We supply household cleaning appliances to a large manufacturer, which reopens our price every year. It wants a window cleaning robot that sprays and wipes upright panes, indoors and out, while the owner stands by.

1. Volume is 100,000 a year. We can pay 45 euro ex works without the adapter, and must expect to give up a few per cent each year.
2. On the glass it is at most 260 x 260 mm and stands at most 75 mm high, without its plug. Empty, it weighs at most 1.6 kg.
3. It climbs wet upright glass with a full tank at 90 mm/s or more, and stays where it is when its drives stop.
4. It carries 60 ml of cleaning liquid and wets the glass ahead of it, driving forward or back, at any heading.
5. It is rated 24 V, 72 W. Our adapter gives 4.5 A through a 5.5 x 2.1 mm plug with an M10 x 1 locking ring.
6. If the mains fail, it stays on the pane for at least 20 minutes.
7. Our safety rope is 6 mm thick and is tied on. Its anchor must hold 550 N, which is a fall of 2 m.
8. One hand can take it off the glass while it still holds on. The handhold takes a pull of 120 N.
9. It works in framed panes and on frameless glass. On frameless glass it stops before it loses its hold.
10. The wiping cloth comes off for washing without tools.
11. The maker is a plastics moulder with its own assembly line. Its largest press clamps 250 tonnes. Line workers can screw, press, glue and plug pieces together, but can't set gaps or tensions by feel.

---

**What the pane asks**

1. **Load cases.** At the 1.6 kg limit with 60 ml aboard, the weight is 16 N down the pane. Wet cloth adds drag: with 23 N on it and a friction of 0.5, 12 N. A climb therefore asks 28 N, or 14 N a side. The other cases are 550 N on the rope and 120 N on the grip.

**Holding on to wet glass**

2. **A fan draws air from under one square pad.** The alternative is two turning discs, which wipe and drive at once. Set corner to corner inside 260 mm, they can be 152 mm each. Counted to the middle of a cloth band 36 mm wide, 3,000 Pa then acts on two circles of 116 mm, or 63 N. A 228 mm square pad, counted to the middle of its band, gives 191 x 181 mm and 104 N. It also lets the cloth slide while something else grips.

3. **The impeller is 64 mm across and turns at 25,000 rpm.** Its tips run at 84 m/s, and ½ x 1.2 x 84² is 4.2 kPa, so 3 kPa leaves room for losses. A 50 mm wheel at that speed reaches only 2.6 kPa. The fan draws 1.6 A, or 38 W; its brushless motor is rated 55 W and has two ball bearings.

4. **The pad floats.** Fixed to the chassis, a thick cloth would lift the drive off the glass. Eight springs of about 0.3 N/mm carry the pad frame, so a cloth 0.5 mm thicker adds only 1.2 N of spring force. A rubber lip seals frame to chassis near the middle of the band, so suction acts on both sides of the frame nearly alike. By estimate the pad takes 23 N and the drive 79 N.

**Climbing, and not sliding back**

5. **Two rubber tracks, 126.8 mm apart, drive and steer.** Four wheels would touch the glass only in short lines; each belt lies flat over 67.8 mm between its axles.

6. **A worm and a planetary stage give 135:1.** A spur gearbox would run back when power fails, and need a brake. A single worm stage of 135 teeth at module 0.6 would need an 81 mm wheel, more than the height allowed. So a one-start worm drives 30 teeth, and a 12-tooth sun in a 42-tooth ring adds 4.5:1.
   - Speed: 7,000 rpm / 135 x 24 teeth x 5 mm = 104 mm/s.
   - Force: 8 mN m x 135 x 0.36 efficiency = 0.39 N m; at the belt's 19.1 mm pitch radius, 20 N against the 14 N needed.
   - Peak: 0.92 N m, or 48 N, against an estimated 25 N for a turn on the spot.
   - Structure: at that peak each planet's 3.5 mm acetal pin carries 38 N. 38 x 3.65 / 4.2 = 33 MPa, about half of yield. Wheels, carriers and worm wheels run greased on fixed 3 mm steel axles.

7. **The belt needs no tensioner.** Nobody on the line can set one by feel. The tread is vulcanised onto a bought, glass-corded T5 belt, and the axles stand 0.3 mm further apart than its length asks. Ribs 0.6 mm over the belt keep its 1.2 mm teeth from jumping.

**Finding where the glass ends**

8. **Sprung plungers feel for the edge at the four corners.** A light sensor looking at clear, wet glass has little to see. A plunger drops 2.5 mm past the edge, and its flag cuts a light beam at about half of that. The edge is then some 22 mm from the pad's opening at its narrowest place ahead, which leaves 0.2 s at 104 mm/s.

9. **Frames are found by motor current and encoders**, which saves bump switches. The cloth meets a straight frame 2.7 mm before the corner rollers do. In a turn the rollers reach further out than the pad's cut corners, and roll along the frame.

**Water at any heading**

10. **A felt wick lines three walls of the tank** and feeds a gallery behind it, where the outlets sit. A plain outlet would draw air at some headings. Two small pumps feed two nozzles each, one pair at either end, so no changeover valve is needed.

**When the mains or the grip fail**

11. **Four lithium-ion cells keep the fan alone running.** Three give 11.1 V, under the fan motor's 12 V minimum. The pack holds 14.8 V x 0.65 Ah = 9.6 Wh.

12. **The rope goes round a 5 mm stainless pin, held at both ends** in a bay 8 mm high, with 7 mm of room round it. A full fall bends the pin with 300 x 5.4 - 550 x 6 / 8 = 1,200 N mm. At 4 mm it would see about 190 MPa, near its yield, and might bend; at 5 mm it sees 98 MPa. Its end tapers over 2 mm, so the bay's floor is 4.9 mm thick to bear on 2.7 mm of full pin. That floor may sink a little in moulding, hidden above the pad. It takes about 300 N on 5 x 2.7 mm, or 22 MPa in ABS.

13. **A cap across the grip overhangs two finger wells**, so that fingers hook under it. With 60 N on each lip, 18 mm outside the screws, its 56 x 2.4 mm section sees about 20 MPa, half of ABS's yield.

**Making 100,000 a year**

- Chassis and shell: ABS, 2 to 2.2 mm walls with 1.3 mm ribs, one moulding each. At 30 MPa, 220 x 220 mm asks 148 tonnes of clamp. Outer walls are drafted, the main inside corners are coved, and a slide forms the rope's bay.
- Track housings: glass-filled nylon, which holds gears and axles in line. Moulded pegs locate the halves, and slots at the idler's end allow for shrinkage.
- Wheels, carriers and worm wheels: moulded acetal. The worm wheel's helical teeth are hobbed afterwards.
- Worms are turned in brass. Motor and separator plates are stamped. Cloth and foam, with the track and fan gaskets, are die-cut.
- For the price, one inner housing fits both sides, one wheel cover fits all four wheels, and one bay strip fits all four places. The track motors are plain brushed ones.
- Bought: motors, pumps, battery, belt carcasses, axles, hoses, socket, screws.

**Assembly and service**

1. Build each track with belt, gears and motor. Lay it on a foam gasket, since its bay is under suction, and screw it to the chassis.
2. Fit the corner units, then the fan, which is balanced by machine and hangs in rubber mounts.
3. Fit tank, pumps, nozzles, main board, hoses and battery. Leads from the rear run under hooks over the tracks to keyed plugs; none crosses a moving joint.
4. Close the shell from below with four screws, then add lip seal, springs, pad frame and pad.
5. For service, peel off the pad: holes in its frame lead to the shell's screws.

**Check against the brief**

- Volume: not shown yet. Moulds and dies form nearly all the made pieces, but their cycle times and the line's hours have to be worked out for 100,000 a year.
- Price: not costed; that is due before release, against 45 euro and the yearly cut. Shared pieces, brushed motors and the missing tensioner and bump switches serve it.
- Size: met; 228 x 228 mm of 260 x 260, and of 75 mm in height 65 mm on the glass, 67.5 mm with the plungers out.
- Mass: met, 1.4 of 1.6 kg.
- Speed: met on paper, 104 mm/s for the 90 asked.
- Climbing wet glass: to be tested. At 1.4 kg with a full tank, weight and drag are 14 + 12 = 26 N, which needs a friction of 26 / 79 = 0.33 under the belts. This is the design's main risk; if the wet tread grips less, tread or suction must change.
- Staying put: missed. The worm's lead angle of about 5 degrees leaves little margin for locking. A thicker worm with a smaller angle must lock even while the fan shakes it; that angle has to be worked out, and may cost at most 4 of the 20 N of drive force, which leaves 16 N for the 14 N needed.
- Liquid: 2,250 mm² x 27.8 mm is 62 ml, less about 2 ml for draft, ribs and felt. That is 60 ml only when brimful; to be tested, and the tank enlarged if it falls short. Feeding at every heading and the spray's reach ahead of the pad are to be tested too.
- Power: 2.75 A or 66 W at work, under the 72 W, which rates steady work. With every drive at its limit during charging it takes 4.15 A, or 100 W, for moments, under the adapter's 4.5 A. Both leave less than a tenth, so both are to be measured. The 5 A socket takes the adapter's 5.5 x 2.1 mm plug and M10 x 1 ring.
- Mains failure: 9.6 Wh at about 20 W, with 90 per cent usable, gives 26 minutes of fan, met on paper. The fan then has about half its usual power, so its hold on wet glass is to be tested. With the present worm the robot may also creep down meanwhile, and off the lower edge of frameless glass; there the need is missed until the new worm is in.
- Rope: a 6 mm rope fits. The 550 N is to be drop-tested.
- Grip: the cap is met on paper; shell and screws are to be pull-tested, as is lifting the robot off with one hand against 104 N of suction.
- Frames and edges: to be tested, above all the stopping distance.
- Cloth: met; it is held by hook-and-loop.
- Press: met, 148 of 250 tonnes.
- Labour: met for fitting the pieces together; a stop on the press sets the worm's 0.1 mm of play at either end. Welding, soldering, varnishing the boards and the pad's sewing need stations of their own; the maker has yet to say whether it will run them or buy that work in.

One more point stays open: the fan's damp air has no duct and crosses the electronics on its way out. The boards are to be varnished, except on their plugs, switches and sensors. Damp runs, indoors and out, must show whether these need sealing or the air a duct.

The model that follows doesn't have the new worm yet; it must be in before its release.

design.py (build123d, millimetres) builds the pieces and their assembly, and ends with product, the parts list, where each made piece names the folder of its shop programs. Part 1 of 4:

FILE: design.py
"""Square tracked window cleaning robot with spray, 228 x 228 x 65.

The robot's own frame: X across the tracks, Y along them (the pad's notch is at -Y), Z away from
the glass."""
import functools
import math

from build123d import *


# ---------------------------------------------------------------- moulding and screws
DRAFT, FINE_DRAFT = 1.0, 0.6
WALL, RIB = 2.2, 1.3
SHUT_DRAFT = 3.0  # of edges along which the mould's halves shut on each other
COVE, FINE_COVE = 1.1, 0.8  # radii of inside corners, half of the wall
GATE_ROOM, GATE_SINK = 0.8, 0.5  # over a gate's vestige where another piece comes close, and the depth of a pocket for it
SCREW_D, PILOT_D, CLEAR_D, BOSS_D = 2.6, 2.1, 2.9, 6.0  # thread-forming screws for plastics
SMALL_SCREW_D, SMALL_PILOT_D, SMALL_CLEAR_D = 2.0, 1.6, 2.3
LEAD_IN = 0.4
SIDES = (-1, 1)  # left, right
QUADRANTS = ((-1, -1), (1, -1), (1, 1), (-1, 1))

# ---------------------------------------------------------------- pad
PAD, PAD_CORNER_R, PAD_CUT, PAD_CUT_R = 228.0, 5.0, 91.0, 11.5
OPENING_X, OPENING_Y, OPENING_R = 154.8, 133.6, 1.5
NOTCH_DEPTH, NOTCH_R = 7.5, 5.0
OUTER_BINDING, INNER_BINDING, TAPE = 5.0, 2.5, 0.5
PILE_Z = -1.0  # the sprung pad stands proud of the belts until suction draws them onto the glass
PILE, PAD_CORE, BACKING, HOOK_TAPE = 1.5, 1.0, 0.5, 0.5
PAD_TOP = PILE_Z + PILE + PAD_CORE + BACKING
FRAME, FRAME_X, FRAME_Y = 219.0, 159.6, 138.4
FRAME_Z, FRAME_PLATE = PAD_TOP + HOOK_TAPE, 1.8
FRAME_TOP, PAD_TRAVEL = FRAME_Z + FRAME_PLATE, 1.9  # the frame floats on eight springs
FRAME_SCREWS = [(a * 80, b * 77) for a, b in QUADRANTS]  # each in a guide cup, under a spring
MID_SPRINGS = [p for s in SIDES for p in ((s * 84.6, 0), (s * 4, -s * 77))]
CUP_D, CUP_BORE, CUP_LEDGE, CUP_POST_D, WASHER_HEAD_D = 11.2, 8.4, 1.4, 5.6, 8.0
PAD_SPRING_D, PAD_SPRING_WIRE, PAD_SPRING_COILS, PAD_SPRING_FREE, PAD_SPRING_FITTED = 7.2, 0.5, 6, 13.0, 8.3  # 1.7 N each on the glass
# The lip seal runs near the middle of the pad's band, so that suction acts on both sides of the frame alike. Of 106 N at 3000 Pa,
# the pad then takes 23 N and the belts 79 N; a pad 0.5 thicker or thinner changes that by 2 N.
SEAL_X, SEAL_Y, SEAL_R, SEAL_FOOT, SEAL_WIDTH, SEAL, SEAL_SQUEEZE = 178.0, 167.0, 6.0, 2.5, 7.5, 0.8, 0.2  # its inner edge
GASKET_WIDTH, TRACK_GASKET, TRACK_GASKET_SQUEEZED, GASKET_SEAT = 3.2, 2.0, 1.3, 0.6

# ---------------------------------------------------------------- chassis
BODY, CORNER = 220.0, 100.7  # CORNER: the rollers' axes
BODY_R = BODY / 2 - CORNER
FLOOR_Z, FLOOR_TOP, RIB_TOP, BOSS_TOP, DECK_Z, SPLIT_Z = 7.0, 9.0, 11.5, 15.0, 20.0, 22.0
LIP, LIP_HEIGHT, LIP_LENGTH = 1.0, 2.0, 170.0
RECESS_R = 11.6  # round each roller
RIM_X, RIM_Y, RIM, RIM_Z = 158.4, 137.2, 1.1, 4.7
PANEL, PANEL_RIB_Z = 100.0, 5.6
MOUTH_X, MOUTH_Y, MOUTH_R, BEAD, BEAD_HEIGHT = 22.0, 115.2, 3.0, 1.7, 1.0
STRIP_X, STRIP_Y = 64.6, 64.0  # the strips' screws
STRIP_LENGTH, STRIP_IN, STRIP_OUT, STRIP, STRIP_LIP, STRIP_R = 26.7, 3.6, 3.35, 1.6, 0.9, 1.2
STRIP_GATE_X, STRIP_GATE_GAP = 6.0, 4.0  # the rim is open beside each strip's gate, under the pad
FAN_X, GRILLE_D, GRILLE_TOP_D, GRILLE_Z = 2.8, 69.0, 66.6, 5.0
GRILLE_HOLE_D, GRILLE_RINGS, GRILLE_PITCH = 2.3, 7, 4.22
LABEL_AT, LABEL_SIZE, LABEL_DEPTH, LABEL_CLIP = (10.9, 51.0), (44.8, 21.4), 0.4, 2.0
PORT_AT, PORT_SIZE, PORT_COVER = (-17.2, -56.0), (26.4, 12.0), 1.0
PORT_OPENING = (20.0, 8.4)
WINDOW_AT, WINDOW_SIZE = (11.0, -55.8), (17.2, 11.4)
LAMP_PITCH, LAMP_Y = 4.0, 3.8
TAP_AT, TAP_D, TAP_BORE = (24.0, -55.8), 3.4, 1.2  # pressure port
PLUG_AT, PLUG_SIZE, PLUG_PLATE = (-33.8, 48.0), (14.2, 25.0), 1.4
NECK_AT, NECK_D, NECK_BORE, NECK_SEAL, NECK_SEAL_SQUEEZED = (PLUG_AT[0], 45.0), 12.0, 9.0, 2.0, 1.6  # filler neck
TETHER_AT, TETHER_D, TETHER_HEAD_D = (PLUG_AT[0], 57.0), 3.6, 4.6
TOWERS = [(a * 101, b * 64) for a, b in QUADRANTS]  # the shell's screws
TOWER_D, TOWER_BORE, TOWER_TOP = 9.4, 6.4, 38.0
ROPE_AT, ROPE_BAY_R, ROPE_BAY_Z = (69.0, 102.5), 9.5, 11.9  # the safety rope has 7 all round its pin, which bears on 2.7 of the floor above its taper
ROPE_PIN_D, ROPE_PIN, ROPE_PIN_TAPER, ROPE_PIN_HEAD, ROPE_BOSS_TOP = 5.0, 18.0, 2.0, (8.0, 1.6), 25.2  # ISO 2341 clevis pin
TIE_X, TIE_Y, TIE_LUG = 45.9, 12.0, 2.2  # screws that hang the floor's middle on the track housings
TIES = [(a * TIE_X, b * TIE_Y) for a, b in QUADRANTS]
OUTER_TIE_X, OUTER_TIE_SEAT, OUTER_TIE_TOP = 82.6, 9.6, 11.6  # one more on each outer side, from below
OUTER_TIES = [(s * OUTER_TIE_X, -TIE_Y) for s in SIDES]
DRIP_WALL_Y, DRIP_WALL_TOP = -99.1, 26.0  # between the front hoses and the main board

# ---------------------------------------------------------------- top shell
HEIGHT = 65.0
SHOULDER_Z, SHOULDER_R, SHELL_DRAFT = 55.0, 7.0, 2.0
DISH_SIZE, DISH_R, DISH_Z, DISH_DRAFT = (96.0, 66.0), 16.0, 40.0, 15.0  # finger wells
GRIP_SIZE, GRIP_R, GRIP_EDGE_R, GRIP_DRAFT = (55.0, 126.0), 24.0, 6.0, 6.0
GRIP_CAP_SIZE, GRIP_CAP, GRIP_LIP_Z, GRIP_BOSS_Z, GRIP_SCREW = (64.0, 56.0), 2.4, 60.0, 57.2, (13.0, 21.0)  # overhangs the wells
GRIP_SCREWS, GRIP_SEAT_Z = [(a * GRIP_SCREW[0], b * GRIP_SCREW[1]) for a, b in QUADRANTS], HEIGHT - GRIP_CAP
VENT_X, SIDE_VENT_X, VENT_SIZE, VENT_PITCH, VENTS = 34.5, 90.0, (10.0, 2.4), 4.8, 9
JACK_AT, JACK_D, JACK_FLAT, JACK_SEAT, JACK_COLLAR_D, JACK_DEPTH = (72.0, 84.0), 8.0, 3.6, 3.0, 10.0, 13.0  # DC socket, on top and clear of sills
JACK_WASHER, JACK_NUT = 1.6, 4.0  # ISO 7089 and ISO 4035
CEILING_Z, GRIP_CEILING_Z = SHOULDER_Z - WALL, HEIGHT - WALL
BUTTON_AT, BUTTON_D, BUTTON_TRAVEL, BUTTON_PLAY, GUIDE_D = (0.0, -42.0), 14.6, 0.3, 0.5, 19.0
BUTTON_BOARD_SIZE, BUTTON_BOARD_Z, BUTTON_SCREW_X = (38.0, 20.0), 53.4, 15.0
BUTTON_PLUG_AT, SWITCH_BODY, SWITCH_HEIGHT, SWITCH_STEM_D = (-5.5, -6.5), 3.5, 7.0, 3.5
SPEAKER_AT, SPEAKER_D, SPEAKER_HEIGHT, SPEAKER_SEAT = (-87.0, -46.0), 23.0, 5.0, 0.8

# ---------------------------------------------------------------- tracks
# A track's own frame: X along the belt, Y away from the glass, Z outboard, the origin midway between the axles.
TRACK_X, BELT_R, BELT_WIDTH = 63.4, 20.7, 15.6
TREAD_GROOVES, GROOVE_WIDTH, GROOVE_DEPTH = 47, 0.7, 0.3
BELT_PITCH, BELT_TEETH, WHEEL_TEETH, WHEEL_R, BELT_TOOTH, BELT_BACK = 5.0, 51, 24, 18.7, 1.2, 1.0  # corded timing belt T5-255
BELT_TAKE_UP = 0.3  # on the centre distance: 0.2 takes up the wheels' play, 0.1 stretches the cords
AXLE_X = BELT_PITCH * (BELT_TEETH - WHEEL_TEETH) / 4 + BELT_TAKE_UP / 2
GUARD_GAP, GUARD_ANGLES = 0.6, (30, 90)  # ribs over the belt leave half of a tooth's height, so that it can't jump
FLANGE_R, FLANGE_IN, FLANGE_OUT = 19.9, 8.1, 10.6
RIM_BORE_R, WEB_Z, HUB_END, SQUARE, SQUARE_END = 15.8, (-4.0, -2.0), 8.4, 6.0, -6.9
GUSSET, GUSSET_R = 1.7, 5.8  # on the idler's hub
AXLE_D, AXLE_BORE, AXLE_SEAT, DRIVE_AXLE, IDLER_AXLE = 3.0, 3.2, 2.975, 50, 26  # the axles are shut in between blind holes
CASE_IN, CASE_OUT, CASE_R, CASE_WALL = 11.1, 13.1, 22.5, 2.0
CASE_FOOT = FLOOR_TOP - GASKET_SEAT + TRACK_GASKET_SQUEEZED - BELT_R
CASE_EAR_R, CASE_EAR_ANGLE, CASE_POST = 28.7, 40, (0.0, 6.0)
CASE_EARS = [(s * (AXLE_X + CASE_EAR_R * math.cos(math.radians(CASE_EAR_ANGLE))), CASE_EAR_R * math.sin(math.radians(CASE_EAR_ANGLE))) for s in SIDES]
DOWEL_D, DOWEL_HOLE, DOWEL, DOWEL_BOSS_D, CASE_DOWEL = 2.6, 2.7, 3.0, 5.6, (60.4, 7.0)  # moulded pegs locate the halves and the cover within 0.05
CASE_DOWELS = [(s * CASE_DOWEL[0], CASE_DOWEL[1]) for s in SIDES]
DOWEL_SLOT, AXLE_SLOT = 0.5, 0.3  # the holes at the idler's end are longer by this along the belt, for the halves' shrinkage
HOOK_X, HOOK_WIDTH, HOOK_Y, HOOK_REACH = 15.0, 6.0, (29.9, 31.5), 9.0  # cable hooks
SHOE_LENGTH, SHOE_IN, SHOE_OUT, SHOE_FOOT, SHOE_EDGE_R = 14.2, 9.0, 10.85, -18.2, 0.4
SHOE_BRIDGE, SHOE_LUG = (-17.3, -15.3), (-7.5, -5.0)
MODULE, SUN_TEETH, PLANET_TEETH, RING_TEETH, PLANETS = 0.6, 12, 15, 42, 3
PLANET_ANGLE, WORM_ANGLE, BACKLASH = 25, 20, 0.12  # pressure angles
PLANET_R = MODULE * (SUN_TEETH + PLANET_TEETH) / 2
PLANET_Z, PLANET_WIDTH, PLANET_PIN_D, CARRIER_Z, CARRIER_R = 1.9, 7.0, 3.5, -1.1, 11.3
RING_Z, RING_FLOOR, RING_BACK, RING_R = 1.7, 9.6, 10.85, 15.1
SEPARATOR, SEPARATOR_D, SHANK_D, SHANK_HOLE, WORM_WHEEL_BORE = 0.5, 23.6, 8.6, 9.2, 3.1
WORM_TEETH, WORM_WHEEL_WIDTH, WORM_Y, WORM_LENGTH, LEAD_ANGLE, WORM_BACKLASH = 30, 5.0, 12.5, 12.0, 4.9, 0.05
WORM_MODULE = MODULE / math.cos(math.radians(LEAD_ANGLE))
WORM_R, WORM_LEAD = WORM_Y - WORM_MODULE * WORM_TEETH / 2, round(math.pi * WORM_MODULE, 3)
PLANET_RATIO = 1 + RING_TEETH / SUN_TEETH
MOTOR_D, MOTOR_LENGTH, ENCODER_LENGTH, MOTOR_SHAFT_D, MOTOR_SCREW_PITCH = 27.7, 37.8, 7.5, 2.3, 16.0  # size 385
MOTOR_Z, MOTOR_FACE, MOTOR_PLATE, MOTOR_PLATE_R, MOTOR_BOSS_D = 27.3, 21.25, 1.0, 13.7, 10.0
BOX_X, BOX_R, BOX_WALL, WORM_ROOM_END, WORM_ROOM_TOP = (-27.0, 25.2), 14.05, 1.6, 42.6, 31.7
SADDLES_X, SADDLE, CAN_SQUEEZE = (-12.0, 15.0), 1.5, 0.08  # ribs of housing and cover that clamp the motor's can
PLATE_SLOT, PLATE_SLOT_TOP = 1.1, 20.0
WORM_BUSH, WORM_BUSH_FLANGE, WORM_END_PLAY, MOTOR_BOSS = (5.0, 3.0), (7.0, 1.0), 0.1, 2.4  # diameter and length
WORM_BUSH_X = AXLE_X + WORM_LENGTH / 2 + WORM_END_PLAY
COVER_SCREWS, COVER_DOWELS = [(49.0, 14.0), (10.0, -7.3), (-32.8, 20.8)], [(49.8, 5.0), (-32.8, 4.2)]
GROMMET_D, ARMATURE_D = 5.2, 17.0

# ---------------------------------------------------------------- fan
FAN_R, FAN_BASE_Z, FAN_RIM_Z, FAN_TOP, FAN_WALL, INLET_D = 40.0, 11.0, 12.6, 31.0, 2.0, 25.8
IMPELLER_R, EYE_R, BLADES, SHROUD_Z, BLADE_Z, DISC_Z = 32.0, 14.8, 9, 16.8, (17.9, 24.4), 26.0
FAN_LUG_R, FAN_LUG_ANGLES, MOUNT_D, MOUNT_NECK, MOUNT_BORE = 46.5, (30, 150, 210, 330), 11.0, 8.0, 5.2
FAN_SCREW_HEAD_D = MOUNT_NECK + 2  # overlaps the lug's hole, so that the fan stays captive on its rubber mounts
FAN_LUGS = [(FAN_LUG_R * math.cos(math.radians(a)), FAN_LUG_R * math.sin(math.radians(a))) for a in FAN_LUG_ANGLES]
FAN_RPM, VANE_SWEEP, FAN_BUSH_D = 25000, 17, 5.4  # 83 m/s at the blades' tips: 4000 Pa without losses
MOUNT_Z, MOUNT_HEIGHT, FAN_SLOTS, FAN_GASKET, FAN_ROTOR_D = 11.1, 5.0, 8, 3.0, 16.0
FAN_MOTOR_D, FAN_MOTOR_HEIGHT, FAN_SHAFT_D, FAN_SHAFT_END, FAN_SCREW_R, FAN_PILOT_D = 36.0, 24.0, 3.17, 17.0, 11.0, 12.0
FAN_COLLAR = (8.0, 2.5)  # the shaft leaves the motor's back and ends flush in a collar, which rests on the anvil while the impeller is pressed on

# ---------------------------------------------------------------- corner units
# A corner's own frame: the origin on the roller's axis, X toward the robot's middle.
ROLLER_D, ROLLER_BORE, DOME_D = 21.2, 15.5, 13.9
ROLLER_Z, DOME_HEIGHT, SKIRT_TOP, DROP, PLUNGER_TRAVEL = 4.8, 4.0, 10.0, 2.5, 4.0  # DROP meets the glass' edge at 46 degrees
CUP_TOP, JOURNAL_D, SPIGOT_D, STEM_D, HUB_TOP = 13.0, 10.0, 7.0, 4.0, 27.0
SWELL_PLAY = 0.2  # a side: the nylon sleeve grows by 2 % when it is wet
SPRING_D, SPRING_WIRE, SPRING_COILS, SPRING_FREE, SPRING_SEAT, SPRING_TOP = 6.4, 0.4, 10, 26.0, 2.4, 18.5
SPRING_FITTED = SPRING_TOP + DROP - SPRING_SEAT
CORNER_BOARD_Z, SENSOR_X, CORNER_PLUG_X, CORNER_SCREW = 25.0, 13.5, 26.0, (20.5, 8.0)
CORNER_BOARD_OUTLINE = [(9.5, 7.5), (16.5, 11.5), (23.5, 11.5), (29.5, 5.5)]  # one half
VANE, VANE_Z = 1.4, (33.7, 38.3)  # cuts the beam at half of the drop
VANE_ROOT_X = 9.0  # where the vane leaves its post

# ---------------------------------------------------------------- spray, battery, boards
TANK_X, TANK_Y, TANK_Z, TANK_TOP, TANK_WALL = 47.0, (36.0, 66.0), 14.0, 45.0, 1.6  # holds 60 ml
TANK_SCREWS, TANK_LUG_TOP = [(-31.0, 32.0), (34.0, 32.0), (-41.0, 70.0)], 16.6
OUTLET_X, PROBE_Z, PROBE_D, PROBE_LENGTH, PROBE_BOSS, AIR_VALVE_AT = -18.0, (31.3, 27.2), 2, 8, 2.0, (16.0, 54.0)  # the probes lie between the outlets
GALLERY, WICK, WICK_END, WICK_SQUEEZE, GALLERY_Z = 1.1, 1.5, 40.5, 0.2, 21.0  # the outlets draw from a gallery behind the wick
GALLERY_RIBS_X = (-36, -23, -13, 0, 12, 24, 36)
HOSE_D, HOSE_BORE, HOSE_BEND, BARB_D, BARB_BORE, BARB = 4.5, 2.5, 7.0, 3.1, 1.2, 6.0
PUMP_X, PUMP_Y, PUMP_Z, PUMP_PORT_Y = -36.0, 83.0, (22.0, 36.5), 4.0  # face of the heads
PUMP_HEAD, PUMP_MOTOR = (16.0, 17.0, 13.0), (20.0, 15.5, 12.0)
CRADLE_X, CRADLE_WIDTH, CRADLE_TOP = (-68.0, -54.0), 20.8, 45.0
NOZZLE_X, NOZZLE_LINE_Y, NOZZLE_FACE, NOZZLE_D, HOLDER_HEX, HOLDER_FACE = 35.0, 102.5, 109.2, 5.0, 8.0, 110.9  # within the rollers
NOZZLE_HEAD_D, NOZZLE_HEAD, NOZZLE_FLAT, TEE_ARM = 6.0, 1.6, 2.5, 9.0
ORIFICE_D, VEE_Z, VEE_CUT, VEE_ANGLES = 0.6, 0.9, 0.25, (1, 39)  # a vee across a domed bore: 0.07 mm2, a 110 degree fan at 0.6 bar
BATTERY_AT, BATTERY_SIZE, BATTERY_PAD = (31.0, 83.0), (52.0, 29.0, 29.0), 3.0
BOARD, BOARD_Z = 1.6, 16.5
BOARD_OUTLINE = [(47.0, -46.0), (47.0, -69.0), (67.0, -69.0), (67.0, -98.0)]  # one half
BOARD_SCREWS = [(s * x, y) for s in SIDES for x, y in ((42.0, -51.0), (62.0, -93.0))]
SENSE_TUBE_D, SENSE_TUBE_BORE, SENSE_TUBE_SQUEEZE = 7.0, 4.0, 0.45
PLUG_KINDS = {"PH": (2.0, 1.9, 4.5, 8.0), "XH": (2.5, 2.4, 5.75, 9.8), "VH": (3.96, -0.06, 8.5, 16.5)}  # JST: pitch, ends, depth, mated height
PLUG_AMPS = {"PH": 2, "XH": 3, "VH": 10}
PIN_ROW, SUPPLY_PIN_HOLE = 0.55, 1.7  # a header's pins off its middle
BOARD_PLUGS = {  # series, poles, x, y on the main board
    "supply": ("VH", 2, 50.5, -74.5), "battery": ("XH", 3, 39.5, -74.0), "fan": ("XH", 4, FAN_X, -64.0),
    "left motor": ("PH", 6, -57.0, -84.0), "right motor": ("PH", 6, 57.0, -84.0),
    "rear pump": ("PH", 2, -41.0, -74.0), "front pump": ("PH", 2, -50.0, -74.0),
    "corner 1": ("PH", 3, -51.0, -93.0), "corner 2": ("PH", 3, 51.0, -93.0),
    "corner 3": ("PH", 3, 60.5, -74.0), "corner 4": ("PH", 3, -60.5, -74.0),
    "probes": ("PH", 2, 33.0, -51.0), "button": ("PH", 4, -31.0, -50.0), "speaker": ("XH", 2, -41.5, -61.0),
}
LEAD_Z = 47.7  # the leads run over the track housings at this height

POSE = Pos(0, 0, PAD / 2) * Rot(-90, 0, 0)


# ================================================================ sketches and features
def rect(width, height, radius=0.0, at=(0, 0)):
    with BuildSketch() as s, Locations(at):
        RectangleRounded(width, height, radius) if radius else Rectangle(width, height)
    return s.sketch


def span(x0, x1, y0, y1, radius=0.0):
    return rect(abs(x1 - x0), abs(y1 - y0), radius, ((x0 + x1) / 2, (y0 + y1) / 2))


def disc(diameter, at=(0, 0)):
    with BuildSketch() as s, Locations(at):
        Circle(diameter / 2)
    return s.sketch


def polygon(points, radius=0.0):
    area = sum(a[0] * b[1] - b[0] * a[1] for a, b in zip(points, [*points[1:], points[0]]))
    with BuildSketch() as s:
        Polygon(*(points if area > 0 else points[::-1]), align=None)
        if radius:
            fillet(s.vertices(), radius)
    return s.sketch


def both_halves(half):
    """An outline that is symmetric about X."""
    return [*half, *((x, -y) for x, y in reversed(half))]


def hexagon(across_flats):
    with BuildSketch() as s:
        RegularPolygon(across_flats / 2, 6, major_radius=False)
    return s.sketch


def grown(sketch, amount):
    with BuildSketch() as s:
        add(sketch)
        offset(amount=amount)
    return s.sketch


def rounded(sketch, radius):
    """The sketch with its sharp corners rounded."""
    with BuildSketch() as s:
        add(sketch)
        edges = s.face().outer_wire().order_edges()
        corners = [a @ 1 for a, b in zip(edges, [*edges[1:], edges[0]]) if (a % 1).get_angle(b % 0) > 5]
        fillet([v for v in s.vertices() if any((Vector(v) - corner).length < 0.01 for corner in corners)], radius)
    return s.sketch


def drafted(sketch, z0, z1, draft=0.0):
    """The sketch at its size on z0, narrowing toward z1."""
    rise = (0, 0, abs(z1 - z0))
    faces = [face if face.normal_at().Z > 0 else -face for face in sketch.faces()]
    solids = [Solid.extrude_taper(face, rise, draft) if draft else Solid.extrude(face, rise) for face in faces]
    return [Pos(0, 0, z0) * (solid if z1 > z0 else solid.mirror(Plane.XY)) for solid in solids]


def pad(sketch, z0, z1, draft=0.0):
    add(drafted(sketch, z0, z1, draft))


def pocket(sketch, z0, z1, draft=0.0):
    add(drafted(sketch, z0, z1, draft), mode=Mode.SUBTRACT)


def revolved(points):
    """Points are (radius, z)."""
    with BuildPart() as p:
        revolve(Plane.XZ * polygon(points), Axis.Z)
    return p.part


def turned(*points, mode=Mode.ADD):
    add(revolved(points), mode=mode)


def post(diameter, z0, z1, draft=0.0, mode=Mode.ADD):
    end = diameter / 2 - abs(z1 - z0) * math.tan(math.radians(draft))
    turned((0, z0), (diameter / 2, z0), (end, z1), (0, z1), mode=mode)


def rooted_post(diameter, z0, z1, draft=0.0):
    """A post with a cove round its root on z0."""
    with BuildPart() as p:
        post(diameter + 4 * FINE_COVE, z0, z0 - WALL)
        post(diameter, z0, z1, draft)
        fillet(circles_at(p.part, z0, 0, diameter / 2 + FINE_COVE), FINE_COVE)
        split(bisect_by=Plane.XY.offset(z0))
    add(p.part)


def bore(diameter, z0, z1, draft=0.0, lead_in=0.0):
    """A hole from its mouth on z0."""
    r, way = diameter / 2, math.copysign(1, z1 - z0)
    mouth = [(r + lead_in, z0), (r, z0 + way * lead_in)] if lead_in else [(r, z0)]
    turned((0, z0), *mouth, (r - abs(z1 - z0) * math.tan(math.radians(draft)), z1), (0, z1), mode=Mode.SUBTRACT)


def slot(width, extra, z0, z1, lead_in):
    """A hole from its mouth on z0, longer by extra along X."""
    with BuildSketch() as s:
        SlotCenterToCenter(extra, width)
    pocket(s.sketch, z0, z1)
    pocket(grown(s.sketch, lead_in), z0, z0 + math.copysign(lead_in, z1 - z0), 45)


def screw_boss(root, top, floor, diameter=BOSS_D, coved=False):
    """A boss with the pilot hole of a thread-forming screw, cored from its top to floor."""
    (rooted_post if coved else post)(diameter, root, top, FINE_DRAFT)
    bore(PILOT_D + 0.05, top, floor, FINE_DRAFT, LEAD_IN)


def soft_block(sketch, z0, z1, draft, radius):
    """A drafted block with the edge on z1 rounded."""
    with BuildPart() as p:
        pad(sketch, z0, z1, draft)
        fillet(p.faces().sort_by(Axis.Z)[-1 if z1 > z0 else 0].edges(), radius)
    return p.part


def rooted_block(sketch, z0, z1, draft, radius, ground):
    """A drafted block with a cove round its root on z0, as far as the sketch ground reaches."""
    under = z0 - math.copysign(1, z1 - z0)
    with BuildPart() as p:
        pad(rect(2 * PAD, 2 * PAD), z0, under)
        pad(sketch, z0, z1, draft)
        fillet([e for face in p.faces() for wire in face.inner_wires() for e in wire.edges()], radius)
        add(drafted(ground, z0, z1), mode=Mode.INTERSECT)
    return p.part


def circles_at(part, z, least, most):
    """The round edges on that level whose radius lies between least and most."""
    return [e for e in part.edges().filter_by(GeomType.CIRCLE) if least < e.radius < most and abs(e.arc_center.Z - z) < 0.01]


def polar(radius, degrees):
    return radius * math.cos(math.radians(degrees)), radius * math.sin(math.radians(degrees))


def gear_outline(teeth, pressure_angle, addendum, dedendum, thinned, module=MODULE):
    """Involute teeth, one of them on +X; addendum and dedendum in modules."""
    pitch = module * teeth / 2
    base, tip, root = pitch * math.cos(math.radians(pressure_angle)), pitch + addendum * MODULE, pitch - dedendum * MODULE
    start = max(base, root)

    def half_angle(r):
        involute = lambda radius: math.tan(a := math.acos(base / max(radius, base))) - a
        return math.degrees((math.pi * module / 2 - thinned) / (2 * pitch) + involute(pitch) - involute(r))

    with BuildSketch() as s:
        with BuildLine():
            for k in range(teeth):
                point = lambda r, flank, tooth=k: polar(r, 360 * tooth / teeth + flank * half_angle(r))
                for flank in SIDES:
                    ThreePointArc(*(point(r, flank) for r in (start, 0.6 * start + 0.4 * tip, tip)))
                    if start > root:
                        Line(point(root, flank), point(start, flank))
                Line(point(tip, -1), point(tip, 1))
                Line(point(root, 1), point(root, -1, k + 1))
        make_face()
    return s.sketch


def bends(points, radius):
    """For each corner of a run: where its bend begins, its middle, where it ends, and the ways in and out."""
    points = [Vector(p) for p in points]
    for before, corner, after in zip(points, points[1:], points[2:]):
        way_in, way_out = (corner - before).normalized(), (after - corner).normalized()
        half = math.radians(way_in.get_angle(way_out)) / 2
        reach = radius * math.tan(half)
        middle = corner + (way_out - way_in).normalized() * radius * (1 / math.cos(half) - 1)
        yield corner - way_in * reach, middle, corner + way_out * reach, way_in, way_out


# ================================================================ pad
def corner_cuts(edge, radius):
    """The four corner cut-outs, from edge outward."""
    return [span(a * edge, a * (edge + 60), b * edge, b * (edge + 60), radius) for a, b in QUADRANTS]


@functools.cache
def pad_outline(inset=0.0):
    with BuildSketch() as s:
        Rectangle(PAD - 2 * inset, PAD - 2 * inset)
        add(corner_cuts(PAD_CUT - inset, PAD_CUT_R + inset), mode=Mode.SUBTRACT)
        fillet([v for v in s.vertices() if max(abs(v.X), abs(v.Y)) > PAD / 2 - inset - 0.1], max(PAD_CORNER_R - inset, 1.0))
    return s.sketch


@functools.cache
def pad_opening(outset=0.0):
    """The opening with the notch that shows which way the pad goes on."""
    x, y = OPENING_X / 2 + outset, OPENING_Y / 2 + outset
    notch = NOTCH_DEPTH + outset * (math.sqrt(2) - 1)
    with BuildSketch() as s:
        add(polygon([(-x, -y), (-notch, -y), (0, -y - notch), (notch, -y), (x, -y), (x, y), (-x, y)]))
        fillet([v for v in s.vertices() if abs(v.X) > x - 0.1], OPENING_R + outset)
        fillet([v for v in s.vertices() if abs(abs(v.X) - notch) < 0.1], max(NOTCH_R - outset, 1.0))
        fillet([v for v in s.vertices() if abs(v.X) < 0.1], 0.6 + outset)
    return s.sketch


def pad_layer(thickness):
    with BuildPart() as p:
        extrude(pad_outline(TAPE) - pad_opening(TAPE), thickness)
    return p.part


def make_pad_face():
    """Microfibre pile, without its tufts"""
    return pad_layer(PILE)


def make_pad_core():
    """Foam that follows the glass and seals"""
    return pad_layer(PAD_CORE)


def make_pad_backing():
    """Loop cloth"""
    return pad_layer(BACKING)


def binding(edge, fold, hem):
    """Tape folded round the pad's edge; its lower leg is drawn into the pile by the seam."""
    band = lambda a, b: a - b if a.area > b.area else b - a
    with BuildPart() as p:
        pad(band(edge, hem), PILE_Z - 0.1, PAD_TOP + TAPE)
        pocket(band(fold, hem), PILE_Z - 0.1 + TAPE, PAD_TOP)
    return p.part


def make_outer_binding():
    return binding(pad_outline(), pad_outline(TAPE), pad_outline(OUTER_BINDING))


def make_inner_binding():
    return binding(pad_opening(), pad_opening(TAPE), pad_opening(INNER_BINDING))


def make_hook_tape():
    """Self-adhesive hooks that hold the pad, open over each screw"""
    with BuildPart() as p:
        extrude(pad_outline(OUTER_BINDING + 0.5) - pad_opening(INNER_BINDING + 0.5), HOOK_TAPE)
        with Locations(*FRAME_SCREWS):
            bore(CUP_BORE, 0, HOOK_TAPE)
        with Locations(*TOWERS):
            bore(TOWER_BORE, 0, HOOK_TAPE)
    return p.part


@functools.cache
def frame_outline():
    with BuildSketch() as s:
        Rectangle(FRAME, FRAME)
        add(corner_cuts(CORNER - RECESS_R, RECESS_R), mode=Mode.SUBTRACT)
        fillet([v for v in s.vertices() if max(abs(v.X), abs(v.Y)) > FRAME / 2 - 0.1], 2)
    return s.sketch


def make_pad_frame():
    """Floats under the chassis: four cups slide in it, and hang on the heads of the frame screws."""
    with BuildPart() as p:
        pad(frame_outline() - rect(FRAME_X, FRAME_Y, 2.6), FRAME_Z, FRAME_TOP)
        pad(frame_outline() - grown(frame_outline(), -1.5), FRAME_TOP, FLOOR_Z - PAD_TRAVEL)  # the rim ends its travel
        with Locations(*FRAME_SCREWS):
            post(CUP_D, FRAME_TOP, FLOOR_Z + CUP_LEDGE, FINE_DRAFT)
            bore(CUP_BORE, FRAME_Z, FLOOR_Z, FINE_DRAFT)
            bore(CUP_POST_D + 0.4, FLOOR_Z + CUP_LEDGE, FLOOR_Z, lead_in=0.3)
        with Locations(*MID_SPRINGS):  # spring seats
            post(CUP_POST_D, FRAME_TOP, FRAME_TOP + 1.2, 10)
        with Locations(*TOWERS):  # the driver's way to the shell's screws
            bore(TOWER_BORE, FRAME_Z, FRAME_TOP)
    return p.part


def seal_line(outset):
    return rect(SEAL_X + 2 * outset, SEAL_Y + 2 * outset, SEAL_R + outset)


def make_frame_gasket():
    """Lip seal, stuck to the chassis. The lip points outward, so that the outside air presses it on the pad frame"""
    foot, tip = FLOOR_Z - SEAL, FRAME_TOP - SEAL_SQUEEZE
    section = polygon([(0, foot), (SEAL_FOOT - 0.2, foot), (SEAL_WIDTH - 0.4, tip), (SEAL_WIDTH, tip), (SEAL_WIDTH, tip + 0.75), (SEAL_FOOT, FLOOR_Z), (0, FLOOR_Z)])
    x, y = SEAL_X / 2 - SEAL_R, SEAL_Y / 2 - SEAL_R
    with BuildPart() as p:
        for turn, (across, along) in zip((0, 90, 180, 270), ((x, y), (y, x)) * 2):
            side = Rot(0, 0, turn) * Pos(across, along) * (Plane.XZ * Pos(SEAL_R, 0) * section)
            corner = Axis((Rot(0, 0, turn) * Pos(across, along)).position, (0, 0, 1))
            extrude(side, 2 * along, dir=polar(1, turn - 90))
            revolve(side, corner, 90)
    return p.part


def make_pad_spring():
    with BuildPart() as p:
        extrude(disc(PAD_SPRING_D) - disc(PAD_SPRING_D - 2 * PAD_SPRING_WIRE), PAD_SPRING_FITTED)
    return p.part


# ================================================================ chassis
def corner_place(a, b):
    return Pos(a * CORNER, b * CORNER) * Rot(0, 0, math.degrees(math.atan2(-b, -a)))


CORNER_SCREWS = [corner_place(*q) * Pos(CORNER_SCREW[0], s * CORNER_SCREW[1]) for q in QUADRANTS for s in SIDES]
HOLDER_PLACES = [Location(Plane((s * NOZZLE_X, end * NOZZLE_LINE_Y, SPLIT_Z), (-s, 0, 0), (0, end, 0))) for end in SIDES for s in SIDES]


def rope_bay(wall=0.0):
    """Round behind the pin, so that a rope's end follows the wall, and flared toward the mouth."""
    (x, y), r, reach = ROPE_AT, ROPE_BAY_R + wall, 20
    flare = r + reach * math.tan(math.radians(DRAFT))
    return disc(2 * r, ROPE_AT) + polygon([(x - r, y), (x + r, y), (x + flare, y + reach), (x - flare, y + reach)])


def rope_room():
    """The bay between its floor and its coved roof, which are drafted toward the mouth."""
    back, front = ROPE_AT[1] - ROPE_BAY_R - 1, ROPE_AT[1] + 20
    rise = lambda y: (BODY / 2 - y) * math.tan(math.radians(FINE_DRAFT))
    section = polygon([(back, ROPE_BAY_Z + rise(back)), (front, ROPE_BAY_Z + rise(front)), (front, DECK_Z - rise(front)), (back, DECK_Z - rise(back))])
    with BuildPart() as p:
        extrude(Plane.YZ * section, BODY, both=True)
        add(drafted(rope_bay(), FLOOR_Z, SPLIT_Z), mode=Mode.INTERSECT)
        fillet([e for e in p.faces().sort_by(Axis.Z)[-1].edges() if e.center().Y < front - 1], COVE)
    return p.part


def tray_room(size):
    """The chassis' inside, coved along the floor and up the side walls"""
    with BuildPart() as p:
        pad(rect(size, size) - corner_cuts(CORNER - RECESS_R - 2, RECESS_R + 2) - rope_bay(2), SPLIT_Z, FLOOR_TOP, DRAFT)
        uprights = [e for e in p.edges() if e.bounding_box().size.Z > 1 and max(abs(e.center().X), abs(e.center().Y)) > size / 2 - 1]
        fillet([*uprights, *p.faces().sort_by(Axis.Z)[0].edges()], COVE)
    return p.part


def holder_notches():
    """Chassis and shell each take half of a nozzle holder's hexagon."""
    with Locations(*HOLDER_PLACES):
        pocket(hexagon(HOLDER_HEX + 0.1), 4, 9)


def fence(x0, x1, y0, y1, top):
    """A wall on the floor round a pocket of that size, open at the corners."""
    for x in (x0 - RIB / 2 - 0.2, x1 + RIB / 2 + 0.2):
        pad(rect(RIB, y1 - y0 - 4, at=(x, (y0 + y1) / 2)), FLOOR_TOP, top, FINE_DRAFT)
    for y in (y0 - RIB / 2 - 0.2, y1 + RIB / 2 + 0.2):
        pad(rect(x1 - x0 - 4, RIB, at=((x0 + x1) / 2, y)), FLOOR_TOP, top, FINE_DRAFT)


@functools.cache
def make_chassis():
    outline, inside = rect(BODY, BODY, BODY_R), BODY - 2 * WALL
    with BuildPart() as p:
        # tray with a recess for each roller, and the rope's bay, whose floor and roof hold the pin
        pad(outline, SPLIT_Z, FLOOR_Z, DRAFT)
        add(tray_room(inside), mode=Mode.SUBTRACT)
        for recess, seat in zip(corner_cuts(CORNER - RECESS_R, RECESS_R), corner_cuts(CORNER - RECESS_R - 2.2, RECESS_R + 2.2)):
            pocket(recess, FLOOR_Z, DECK_Z, DRAFT)
            pocket(seat, DECK_Z, SPLIT_Z)
        add(rope_room(), mode=Mode.SUBTRACT)
        with Locations(ROPE_AT):
            post(ROPE_PIN_D + 4, SPLIT_Z, ROPE_BOSS_TOP, DRAFT)
            bore(ROPE_PIN_D + 0.1, ROPE_BOSS_TOP, DECK_Z - 1, lead_in=LEAD_IN)
            bore(ROPE_PIN_D + 0.1, FLOOR_Z, ROPE_BAY_Z + 1)
        # lip for the shell
        with PolarLocations(inside / 2 + LIP / 2, 4):
            pad(rect(LIP, LIP_LENGTH), SPLIT_Z, SPLIT_Z + LIP_HEIGHT)
        with GridLocations(2 * NOZZLE_X, inside, 2, 2):
            pocket(rect(HOLDER_HEX + 4, 2 * WALL), SPLIT_Z, SPLIT_Z + LIP_HEIGHT)
        holder_notches()

        # underside: rim, panel ribs, beads round the tracks, intake boss
        gaps = [rect(STRIP_GATE_GAP, 4 * RIM, at=(a * STRIP_X + b * STRIP_GATE_X, b * RIM_Y / 2)) for a, b in QUADRANTS]
        pad(rect(RIM_X, RIM_Y, 2) - rect(RIM_X - 2 * RIM, RIM_Y - 2 * RIM, 0.9) - gaps, FLOOR_Z, RIM_Z)
        with GridLocations(PANEL + RIM, 0, 2, 1):
            add(soft_block(rect(RIM, RIM_Y - RIM), FLOOR_Z, PANEL_RIB_Z, 0, 0.45))
        with GridLocations(2 * TRACK_X, 0, 2, 1):
            add(soft_block(rect(MOUTH_X + 2 * BEAD, MOUTH_Y + 2 * BEAD, MOUTH_R + BEAD), FLOOR_Z, FLOOR_Z - BEAD_HEIGHT, 15, 0.7))
            pocket(rect(MOUTH_X, MOUTH_Y, MOUTH_R), RIM_Z, FLOOR_TOP)
            pocket(track_gasket_outline(0.1), FLOOR_TOP, FLOOR_TOP - GASKET_SEAT)
        with GridLocations(2 * STRIP_X, 2 * STRIP_Y, 2, 2):
            bore(CLEAR_D, FLOOR_Z, FLOOR_TOP)
        with Locations((FAN_X, 0)):
            add(soft_block(disc(GRILLE_D), FLOOR_Z, GRILLE_Z, 25, 1.2))
            bore(GRILLE_TOP_D - 1.6, FLOOR_TOP, FLOOR_Z, 25)
        x, y = (v / 2 for v in LABEL_SIZE)
        with Locations(LABEL_AT):
            pocket(polygon([(-x, -y), (x, -y), (x, y - LABEL_CLIP), (x - LABEL_CLIP, y), (-x, y)], 1), FLOOR_Z, FLOOR_Z + LABEL_DEPTH, 42)
        with Locations(PORT_AT):
            pad(rect(PORT_SIZE[0] + 3, PORT_SIZE[1] + 3, 2.5), FLOOR_TOP, FLOOR_TOP + 0.5)
            pocket(rect(PORT_SIZE[0] + 0.2, PORT_SIZE[1] + 0.2, 1.6), FLOOR_Z, FLOOR_Z + PORT_COVER)
            pocket(rect(*PORT_OPENING, 1.5), FLOOR_Z, FLOOR_TOP + 0.5)
        pocket(rect(WINDOW_SIZE[0] + 0.1, WINDOW_SIZE[1] + 0.1, 1.25, WINDOW_AT), FLOOR_Z, FLOOR_TOP)
        with Locations(TAP_AT):
            post(TAP_D, FLOOR_Z, FLOOR_Z - 0.8, 15)
            post(SENSE_TUBE_BORE + 0.2, FLOOR_TOP, RIB_TOP, 3)
            bore(TAP_BORE, FLOOR_Z - 0.8, RIB_TOP)

        # inside: ribs, pockets for battery and pumps, bosses
        ribs = [span(-47, 47, y - RIB / 2, y + RIB / 2) for y in (-44.5, -66)]
        ribs += [span(-22, 47, y - RIB / 2, y + RIB / 2) for y in (45, 63)]
        ribs += [span(x - RIB / 2, x + RIB / 2, 45, 63) for x in (-21, 0, 22, 46)]
        ribs += [span(x - RIB / 2, x + RIB / 2, -66, -44.5) for x in (-46, -0.8, 34)]
        ribs += [span(x - RIB / 2, x + RIB / 2, DRIP_WALL_Y, -66) for x in (-38, -18, 18, 38)]
        ribs += [rect(RIB, BATTERY_SIZE[1] - 4, at=(BATTERY_AT[0] + d, BATTERY_AT[1])) for d in (-18, 0, 18)]
        ribs += [rect(RIB, CRADLE_WIDTH - 4, at=(x, PUMP_Y)) for x in (CRADLE_X[0] + 3, CRADLE_X[1] - 3)]
        pad(Sketch() + ribs, FLOOR_TOP, RIB_TOP)
        pad(rect(2 * NOZZLE_X + 20, RIB, at=(0, DRIP_WALL_Y)), FLOOR_TOP, DRIP_WALL_TOP, FINE_DRAFT)
        (x, y), (length, width, _) = BATTERY_AT, BATTERY_SIZE
        fence(x - length / 2, x + length / 2, y - width / 2, y + width / 2, DECK_Z)
        fence(*CRADLE_X, PUMP_Y - CRADLE_WIDTH / 2, PUMP_Y + CRADLE_WIDTH / 2, BOSS_TOP)
        with Locations(*BOARD_SCREWS):
            screw_boss(FLOOR_TOP, BOARD_Z, FLOOR_Z + 1, coved=True)
        with Locations(*FRAME_SCREWS):  # blind sockets for the pad frame's cups and springs
            seat = FLOOR_Z + CUP_LEDGE + PAD_SPRING_FITTED
            rooted_post(CUP_D + 3.6, FLOOR_TOP, seat + 1.6, FINE_DRAFT)
            bore(CUP_D + 0.4, FLOOR_Z, seat, FINE_DRAFT, 0.3)
            screw_boss(seat, FLOOR_Z, seat, CUP_POST_D)
        with Locations(*MID_SPRINGS):
            seat = FRAME_TOP + PAD_SPRING_FITTED
            rooted_post(PAD_SPRING_D + 3.8, FLOOR_TOP, seat + 1.6, FINE_DRAFT)
            bore(PAD_SPRING_D + 0.8, FLOOR_Z, seat, FINE_DRAFT)
        with Locations(*TIES):
            screw_boss(FLOOR_TOP, BOSS_TOP, FLOOR_Z + 1)
        with Locations(*OUTER_TIES):
            post(TOWER_D - 0.2, FLOOR_TOP, OUTER_TIE_TOP, FINE_DRAFT)
            bore(BOSS_D, FLOOR_Z, OUTER_TIE_SEAT, FINE_DRAFT)
            bore(CLEAR_D, OUTER_TIE_SEAT, OUTER_TIE_TOP)
        with Locations(*CORNER_SCREWS):
            screw_boss(FLOOR_TOP, DECK_Z, FLOOR_TOP, coved=True)
        with Locations(*TANK_SCREWS):
            screw_boss(FLOOR_TOP, TANK_Z, FLOOR_Z + 1, coved=True)
        with Locations(*((FAN_X + x, y) for x, y in FAN_LUGS)):
            post(MOUNT_NECK, FLOOR_TOP, MOUNT_Z)
            screw_boss(MOUNT_Z, MOUNT_Z + MOUNT_HEIGHT - 0.3, FLOOR_Z + 1, MOUNT_BORE + 0.2)
        with Locations(*TOWERS):
            rooted_post(TOWER_D, FLOOR_TOP, TOWER_TOP, FINE_DRAFT)
            bore(TOWER_BORE, FLOOR_Z, TOWER_TOP - 2, FINE_DRAFT)
            bore(CLEAR_D, TOWER_TOP - 2, TOWER_TOP)
        with Locations(NECK_AT):
            bore(NECK_D + 0.2, FLOOR_TOP, FLOOR_Z)
        with Locations(TETHER_AT):
            bore(TETHER_D, FLOOR_Z, FLOOR_TOP)

        # intake: six holes in the first ring, and six more in each further one
        holes = [polar(ring * GRILLE_PITCH, 60 * k / ring) for ring in range(1, GRILLE_RINGS + 1) for k in range(6 * ring)]
        with Locations(*((FAN_X + x, y) for x, y in holes)):
            bore(GRILLE_HOLE_D, GRILLE_Z, FLOOR_TOP)
    return p.part

def make_bay_strip():
    """Closes the end of a track's bay under the screw that holds the track."""
    with BuildPart() as p:
        with BuildSketch() as s:
            add(span(-STRIP_LENGTH / 2, STRIP_LENGTH / 2, -STRIP_IN, STRIP_OUT))
            fillet(s.vertices().group_by(Axis.Y)[-1], STRIP_R)
        extrude(amount=-STRIP)
        add(soft_block(span(-STRIP_LENGTH / 2, STRIP_LENGTH / 2, -STRIP_IN, STRIP_LIP - STRIP_IN), -STRIP, -STRIP - 0.6, 0, 0.35))
        bore(CLEAR_D, 0, -STRIP)
    return p.part


def make_window():
    """Tinted window over the three lamps, flush with the underside."""
    thick = FLOOR_TOP - FLOOR_Z
    with BuildPart() as p:
        pad(rect(*WINDOW_SIZE, 1.2), 0, thick)
        pad(rect(WINDOW_SIZE[0] + 1.2, WINDOW_SIZE[1] + 3, 2), thick, thick + 1)  # glued flange
        pocket(rect(WINDOW_SIZE[0] - 3, WINDOW_SIZE[1] - 3, 1), thick + 1, thick - 0.2)
        pocket(rect(9.7, 6.4, at=(0, -1.1)), 0, 0.2, 45)
        with Locations((0, LAMP_Y)), GridLocations(LAMP_PITCH, 0, 3, 1):
            bore(1.9, 0, 0.2, 45)
    return p.part


def make_port_cover():
    """Seals the firmware port."""
    end, depth = PORT_SIZE[0] / 2, FLOOR_TOP + 0.5 - FLOOR_Z
    with BuildPart() as p:
        pad(rect(*PORT_SIZE, 1.5), 0, PORT_COVER)
        pad(span(end - 1.1, end + 1.4, -4.4, 4.4, 0.3), 0, -2)  # pull tab
        pad(rect(PORT_OPENING[0] + 0.3, PORT_OPENING[1] + 0.3, 1.6), PORT_COVER, depth)  # sealing collar and bead
        pad(rect(PORT_OPENING[0] + 0.8, PORT_OPENING[1] + 0.8, 1.9), depth, depth + 1, 30)
        pocket(rect(PORT_OPENING[0] - 2.4, PORT_OPENING[1] - 2.4, 0.6), depth + 1, PORT_COVER)
    return p.part


def drop_outline(width, height):
    """Round at +Y, pointed at -Y, about its middle."""
    r, belly = width / 2, (height - width) / 2
    with BuildSketch() as s:
        with BuildLine():
            ThreePointArc((-r, belly), (0, belly + r), (r, belly))
            for side in SIDES:
                TangentArc((side * r, belly), (0, -height / 2), tangent=(0, -1))
        make_face()
    return s.sketch


def make_filler_plug():
    width, length = PLUG_SIZE
    with BuildPart() as p:
        add(soft_block(rect(width, length, 2.6), 0, -PLUG_PLATE - 0.3, 3, 0.4))
        pocket(rect(width - 1.6, length - 1.6, 1.8), -PLUG_PLATE - 0.3, -PLUG_PLATE, 42)
        add(soft_block(span(-3.6, 3.6, -length / 2 - 3.1, -length / 2 + 2.7, 0.8), -PLUG_PLATE + 0.2, -PLUG_PLATE - 1.4, 2, 0.3))  # pull tab
        for (x, y), (wide, high) in (((-1.9, 0.3), (4.0, 6.0)), ((2.4, 1.1), (2.9, 4.2))):  # two drops in relief
            loft([Pos(x, y, -PLUG_PLATE) * drop_outline(wide, high), Pos(x, y, -PLUG_PLATE - 0.3) * drop_outline(wide - 0.5, high - 0.7)])
        with Locations((0, NECK_AT[1] - PLUG_AT[1])):  # stopper
            turned((NECK_BORE / 2 - 1.4, 0), (NECK_BORE / 2 + 0.2, 0), (NECK_BORE / 2 + 0.2, 4), (NECK_BORE / 2 - 0.4, 5), (NECK_BORE / 2 - 1.4, 5))
        with Locations((0, TETHER_AT[1] - PLUG_AT[1])):  # stud that keeps the plug when it is open
            neck, head, floor = TETHER_D / 2 + 0.1, TETHER_HEAD_D / 2, FLOOR_TOP - FLOOR_Z
            turned((0, 0), (neck, 0), (neck, floor), (head, floor), (head, floor + 1.2), (1, floor + 3), (0.9, floor + 4.6), (0, floor + 4.6))  # pushed in from outside, led by its tip
    return p.part


# ================================================================ top shell
def shell_form(inset):
    """The shell's outside, or with inset its room: shoulders, two finger wells and the grip between them"""
    grip, seat = rect(GRIP_SIZE[0] - 2 * inset, GRIP_SIZE[1] - 2 * inset, GRIP_R - inset), rect(GRIP_SIZE[0], GRIP_CAP_SIZE[1] + 0.4 + 2 * inset)
    with BuildPart() as p:
        add(soft_block(rect(BODY - 2 * inset, BODY - 2 * inset, BODY_R - inset), SPLIT_Z, SHOULDER_Z - inset, SHELL_DRAFT, SHOULDER_R - inset))
        add(soft_block(rect(DISH_SIZE[0] + 2 * inset, DISH_SIZE[1] + 2 * inset, DISH_R + inset), SHOULDER_Z, DISH_Z - inset, DISH_DRAFT, 4 + inset), mode=Mode.SUBTRACT)
        fillet(p.faces().sort_by(Axis.Z)[-1].inner_wires()[0].edges(), max(2.5 - inset, COVE))
        add(soft_block(grip, DISH_Z - WALL, HEIGHT - inset, GRIP_DRAFT, GRIP_EDGE_R - inset))
        if inset:  # under the grip cap's seat, coved along both its edges
            coved = soft_block(grip, DISH_Z - WALL, GRIP_SEAT_Z - inset, GRIP_DRAFT, COVE + 0.4)
            add(drafted(seat, HEIGHT, GRIP_SEAT_Z - inset - 2 * COVE, DRAFT)[0] - coved, mode=Mode.SUBTRACT)
        else:  # a cove round the grip's root, across the shoulders and through the wells, and the seat for the grip cap
            shoulders = p.faces().filter_by(Plane.XY).filter_by_position(Axis.Z, SHOULDER_Z - 0.1, SHOULDER_Z + 0.1)[0]
            fillet(shoulders.inner_wires()[0].edges().sort_by(Axis.Y)[-1], COVE)
            pocket(seat, HEIGHT, GRIP_SEAT_Z, DRAFT)
    return p.part


def jack_section(play=0.0):
    return disc(JACK_D + 2 * play) - span(JACK_FLAT + play, JACK_D, -JACK_D, JACK_D)


@functools.cache
def make_top_shell():
    with BuildPart() as p:
        add(shell_form(0))
        add(shell_form(WALL), mode=Mode.SUBTRACT)
        # rebate for the chassis' lip, notches for the nozzles
        with PolarLocations(BODY / 2 - WALL, 4):
            pocket(rect(2 * LIP + 0.2, LIP_LENGTH + 0.4), SPLIT_Z, SPLIT_Z + LIP_HEIGHT + 0.2)
        holder_notches()
        with Locations(*TOWERS):
            screw_boss(CEILING_Z + 0.4, TOWER_TOP, CEILING_Z - 1.5)
        # air outlets: in the wells, and clear of the hand over the track motors, which the air cools
        with GridLocations(2 * VENT_X, VENT_PITCH, 2, VENTS):
            pocket(rect(*VENT_SIZE, 1), DISH_Z + 2, DISH_Z - WALL - 0.1, DRAFT)
        with GridLocations(2 * SIDE_VENT_X, VENT_PITCH, 2, VENTS):
            pocket(rect(*VENT_SIZE, 1), SHOULDER_Z, CEILING_Z, DRAFT)
        # sockets for the grip cap's bosses
        with Locations(*GRIP_SCREWS):
            post(BOSS_D + 3.4, GRIP_SEAT_Z - WALL, GRIP_BOSS_Z - 2, FINE_DRAFT)
            bore(BOSS_D + 0.2, GRIP_SEAT_Z, GRIP_BOSS_Z, FINE_DRAFT, LEAD_IN)
            bore(CLEAR_D, GRIP_BOSS_Z, GRIP_BOSS_Z - 2)
        # seat for the DC socket, with a flat against turning
        with Locations(JACK_AT):
            post(28, CEILING_Z, SHOULDER_Z - JACK_SEAT, 70)
            pocket(jack_section(0.1), SHOULDER_Z, SHOULDER_Z - JACK_SEAT)
        # cross rib that keeps the rope's pin in
        with Locations(ROPE_AT):
            pad(rect(7, 1.6) + span(-0.8, 0.8, -3.5, 1.5), CEILING_Z, ROPE_BOSS_TOP + ROPE_PIN_HEAD[1] + 0.2, FINE_DRAFT)
        # button
        with Locations(BUTTON_AT):
            bore(GUIDE_D + 0.1, HEIGHT, GRIP_CEILING_Z)
            with GridLocations(2 * BUTTON_SCREW_X, 0, 2, 1):
                screw_boss(GRIP_CEILING_Z, BUTTON_BOARD_Z + BOARD, GRIP_CEILING_Z + 0.4)
        # speaker seat and grille
        with Locations(SPEAKER_AT):
            r, seat = SPEAKER_D / 2, CEILING_Z - SPEAKER_SEAT
            turned((r - 1.2, CEILING_Z), (r + 1.3, CEILING_Z), (r + 1.25, seat - 2), (r + 0.1, seat - 2), (r + 0.05, seat), (r - 1.2, seat))
            with Locations((0, 0), *(polar(4 * ring, 60 * k / ring) for ring in (1, 2) for k in range(6 * ring))):
                bore(1.6, SHOULDER_Z, CEILING_Z)
        # ribs that hold the battery and the pump cradle down
        for d in (-16, 0, 16):
            pad(rect(RIB, BATTERY_SIZE[1] - 7, at=(BATTERY_AT[0] + d, BATTERY_AT[1])), CEILING_Z, RIB_TOP + BATTERY_SIZE[2] + 0.7 * BATTERY_PAD, FINE_DRAFT)
        for x in (CRADLE_X[0] + 3, CRADLE_X[1] - 3):
            pad(rect(RIB, CRADLE_WIDTH - 4, at=(x, PUMP_Y)), CEILING_Z, CRADLE_TOP - 0.3, FINE_DRAFT)
    return p.part


def make_grip_cap():
    """Lies across the grip, flush with it; the fingers hook under its two lips"""
    width, length = GRIP_CAP_SIZE
    with BuildPart() as p:
        add(soft_block(rect(width, length, 6), GRIP_LIP_Z, HEIGHT, DRAFT, 1.5))
        pocket(rect(width - 2 * WALL, length - 2 * WALL, 6 - WALL) + rect(GRIP_SIZE[0] - 4, 2 * length), GRIP_LIP_Z, GRIP_SEAT_Z, DRAFT)
        with Locations(*GRIP_SCREWS):
            screw_boss(GRIP_SEAT_Z, GRIP_BOSS_Z, GRIP_SEAT_Z + 1.1)
    return p.part


def make_light_guide():
    """Clear ring round the button; z = 0 under the grip's top"""
    inner, outer = BUTTON_D / 2 + 0.15, GUIDE_D / 2
    with BuildPart() as p:
        turned((inner, -1.2), (outer + 1.6, -1.2), (outer + 1.6, 0), (outer, 0), (outer, WALL - 0.3), (outer - 0.3, WALL), (inner + 0.1, WALL), (inner, WALL - 0.3))
    return p.part


def make_button():
    """Cap on the switch's stem, with the light guide's z; its flange stands clear of the guide, which only keeps it in"""
    r, stem_top = BUTTON_D / 2, BUTTON_BOARD_Z + BOARD + SWITCH_HEIGHT - GRIP_CEILING_Z
    brim = -1.2 - BUTTON_PLAY
    with BuildPart() as p:
        turned((0, WALL - 0.4), (r - 2, WALL - 0.1), (r - 0.4, WALL - 0.1), (r - 0.06, WALL - 0.5), (r, brim), (r + 1.2, brim), (r + 1.2, brim - 1.2),
               (r - 1.2, brim - 1.2), (r - 1.26, 0.4), (3, 0.4), (2.94, stem_top - 2.4), (0, stem_top - 2.4))
        bore(SWITCH_STEM_D - 0.05, stem_top - 2.4, stem_top, lead_in=0.3)
    return p.part


# ================================================================ tracks
def track_place(side):
    return Location(Plane((side * TRACK_X, 0, BELT_R), (0, side, 0), (side, 0, 0)))


def along_belt(distance, radius):
    """The frame for a place on the belt's line of that radius, from under the drive wheel on; its origin is on the line through the axles, its Y points inward."""
    arc, straight = math.pi * radius, 2 * AXLE_X
    turns, rest = divmod(distance, arc + straight)
    half = Pos(AXLE_X, 0) * Rot(0, 0, math.degrees(min(rest, arc) / radius)) * Pos(max(rest - arc, 0), 0)
    return Rot(0, 0, 180 * turns) * half


def tooth_outline(play):
    """A T5 tooth on the wheel's outside radius, pointing to the axle."""
    root, tip = 1.325 + play, 0.9 + play
    return polygon([(-root - 0.18, -WHEEL_R - 0.5), (root + 0.18, -WHEEL_R - 0.5), (tip, BELT_TOOTH + play - WHEEL_R), (-tip, BELT_TOOTH + play - WHEEL_R)])


def make_belt_carcass():
    """Timing belt with glass cords, as it lies taut on the wheels"""
    pitch_r = BELT_PITCH * WHEEL_TEETH / (2 * math.pi)
    pitch, tooth = (2 * math.pi * pitch_r + 4 * AXLE_X) / BELT_TEETH, tooth_outline(0)
    with BuildPart() as p:
        with BuildSketch():
            SlotCenterToCenter(2 * AXLE_X, 2 * (WHEEL_R + BELT_BACK))
            SlotCenterToCenter(2 * AXLE_X, 2 * WHEEL_R, mode=Mode.SUBTRACT)
            add([along_belt(k * pitch, pitch_r) * tooth for k in range(BELT_TEETH)])
        extrude(amount=BELT_WIDTH / 2, both=True)
    return p.part


def make_belt():
    """The soft tread, vulcanised onto the carcass."""
    outside = 2 * math.pi * BELT_R + 4 * AXLE_X
    groove = polygon([(s * w, -BELT_R + d) for s, w, d in ((-1, GROOVE_WIDTH - 0.15, -GROOVE_DEPTH), (1, GROOVE_WIDTH - 0.15, -GROOVE_DEPTH), (1, 0.15, GROOVE_DEPTH), (-1, 0.15, GROOVE_DEPTH))])
    with BuildPart() as p:
        with BuildSketch():
            SlotCenterToCenter(2 * AXLE_X, 2 * BELT_R)
            SlotCenterToCenter(2 * AXLE_X, 2 * (WHEEL_R + BELT_BACK), mode=Mode.SUBTRACT)
            add([along_belt(((k + 0.5) * outside / TREAD_GROOVES - AXLE_X) % outside, BELT_R) * groove for k in range(TREAD_GROOVES)], mode=Mode.SUBTRACT)
        extrude(amount=BELT_WIDTH / 2, both=True)
    return p.part


def flange(bore_r, side):
    """Rounder on the outside than toward the belt."""
    with BuildPart() as p:
        turned((bore_r, side * FLANGE_IN), (FLANGE_R, side * FLANGE_IN), (FLANGE_R, side * FLANGE_OUT), (bore_r, side * FLANGE_OUT))
        for z, radius in ((FLANGE_OUT, 1.2), (FLANGE_IN, 0.5)):
            fillet([e for e in p.edges().filter_by(GeomType.CIRCLE) if e.radius > FLANGE_R - 0.1 and abs(e.arc_center.Z - side * z) < 0.1], radius)
    return p.part
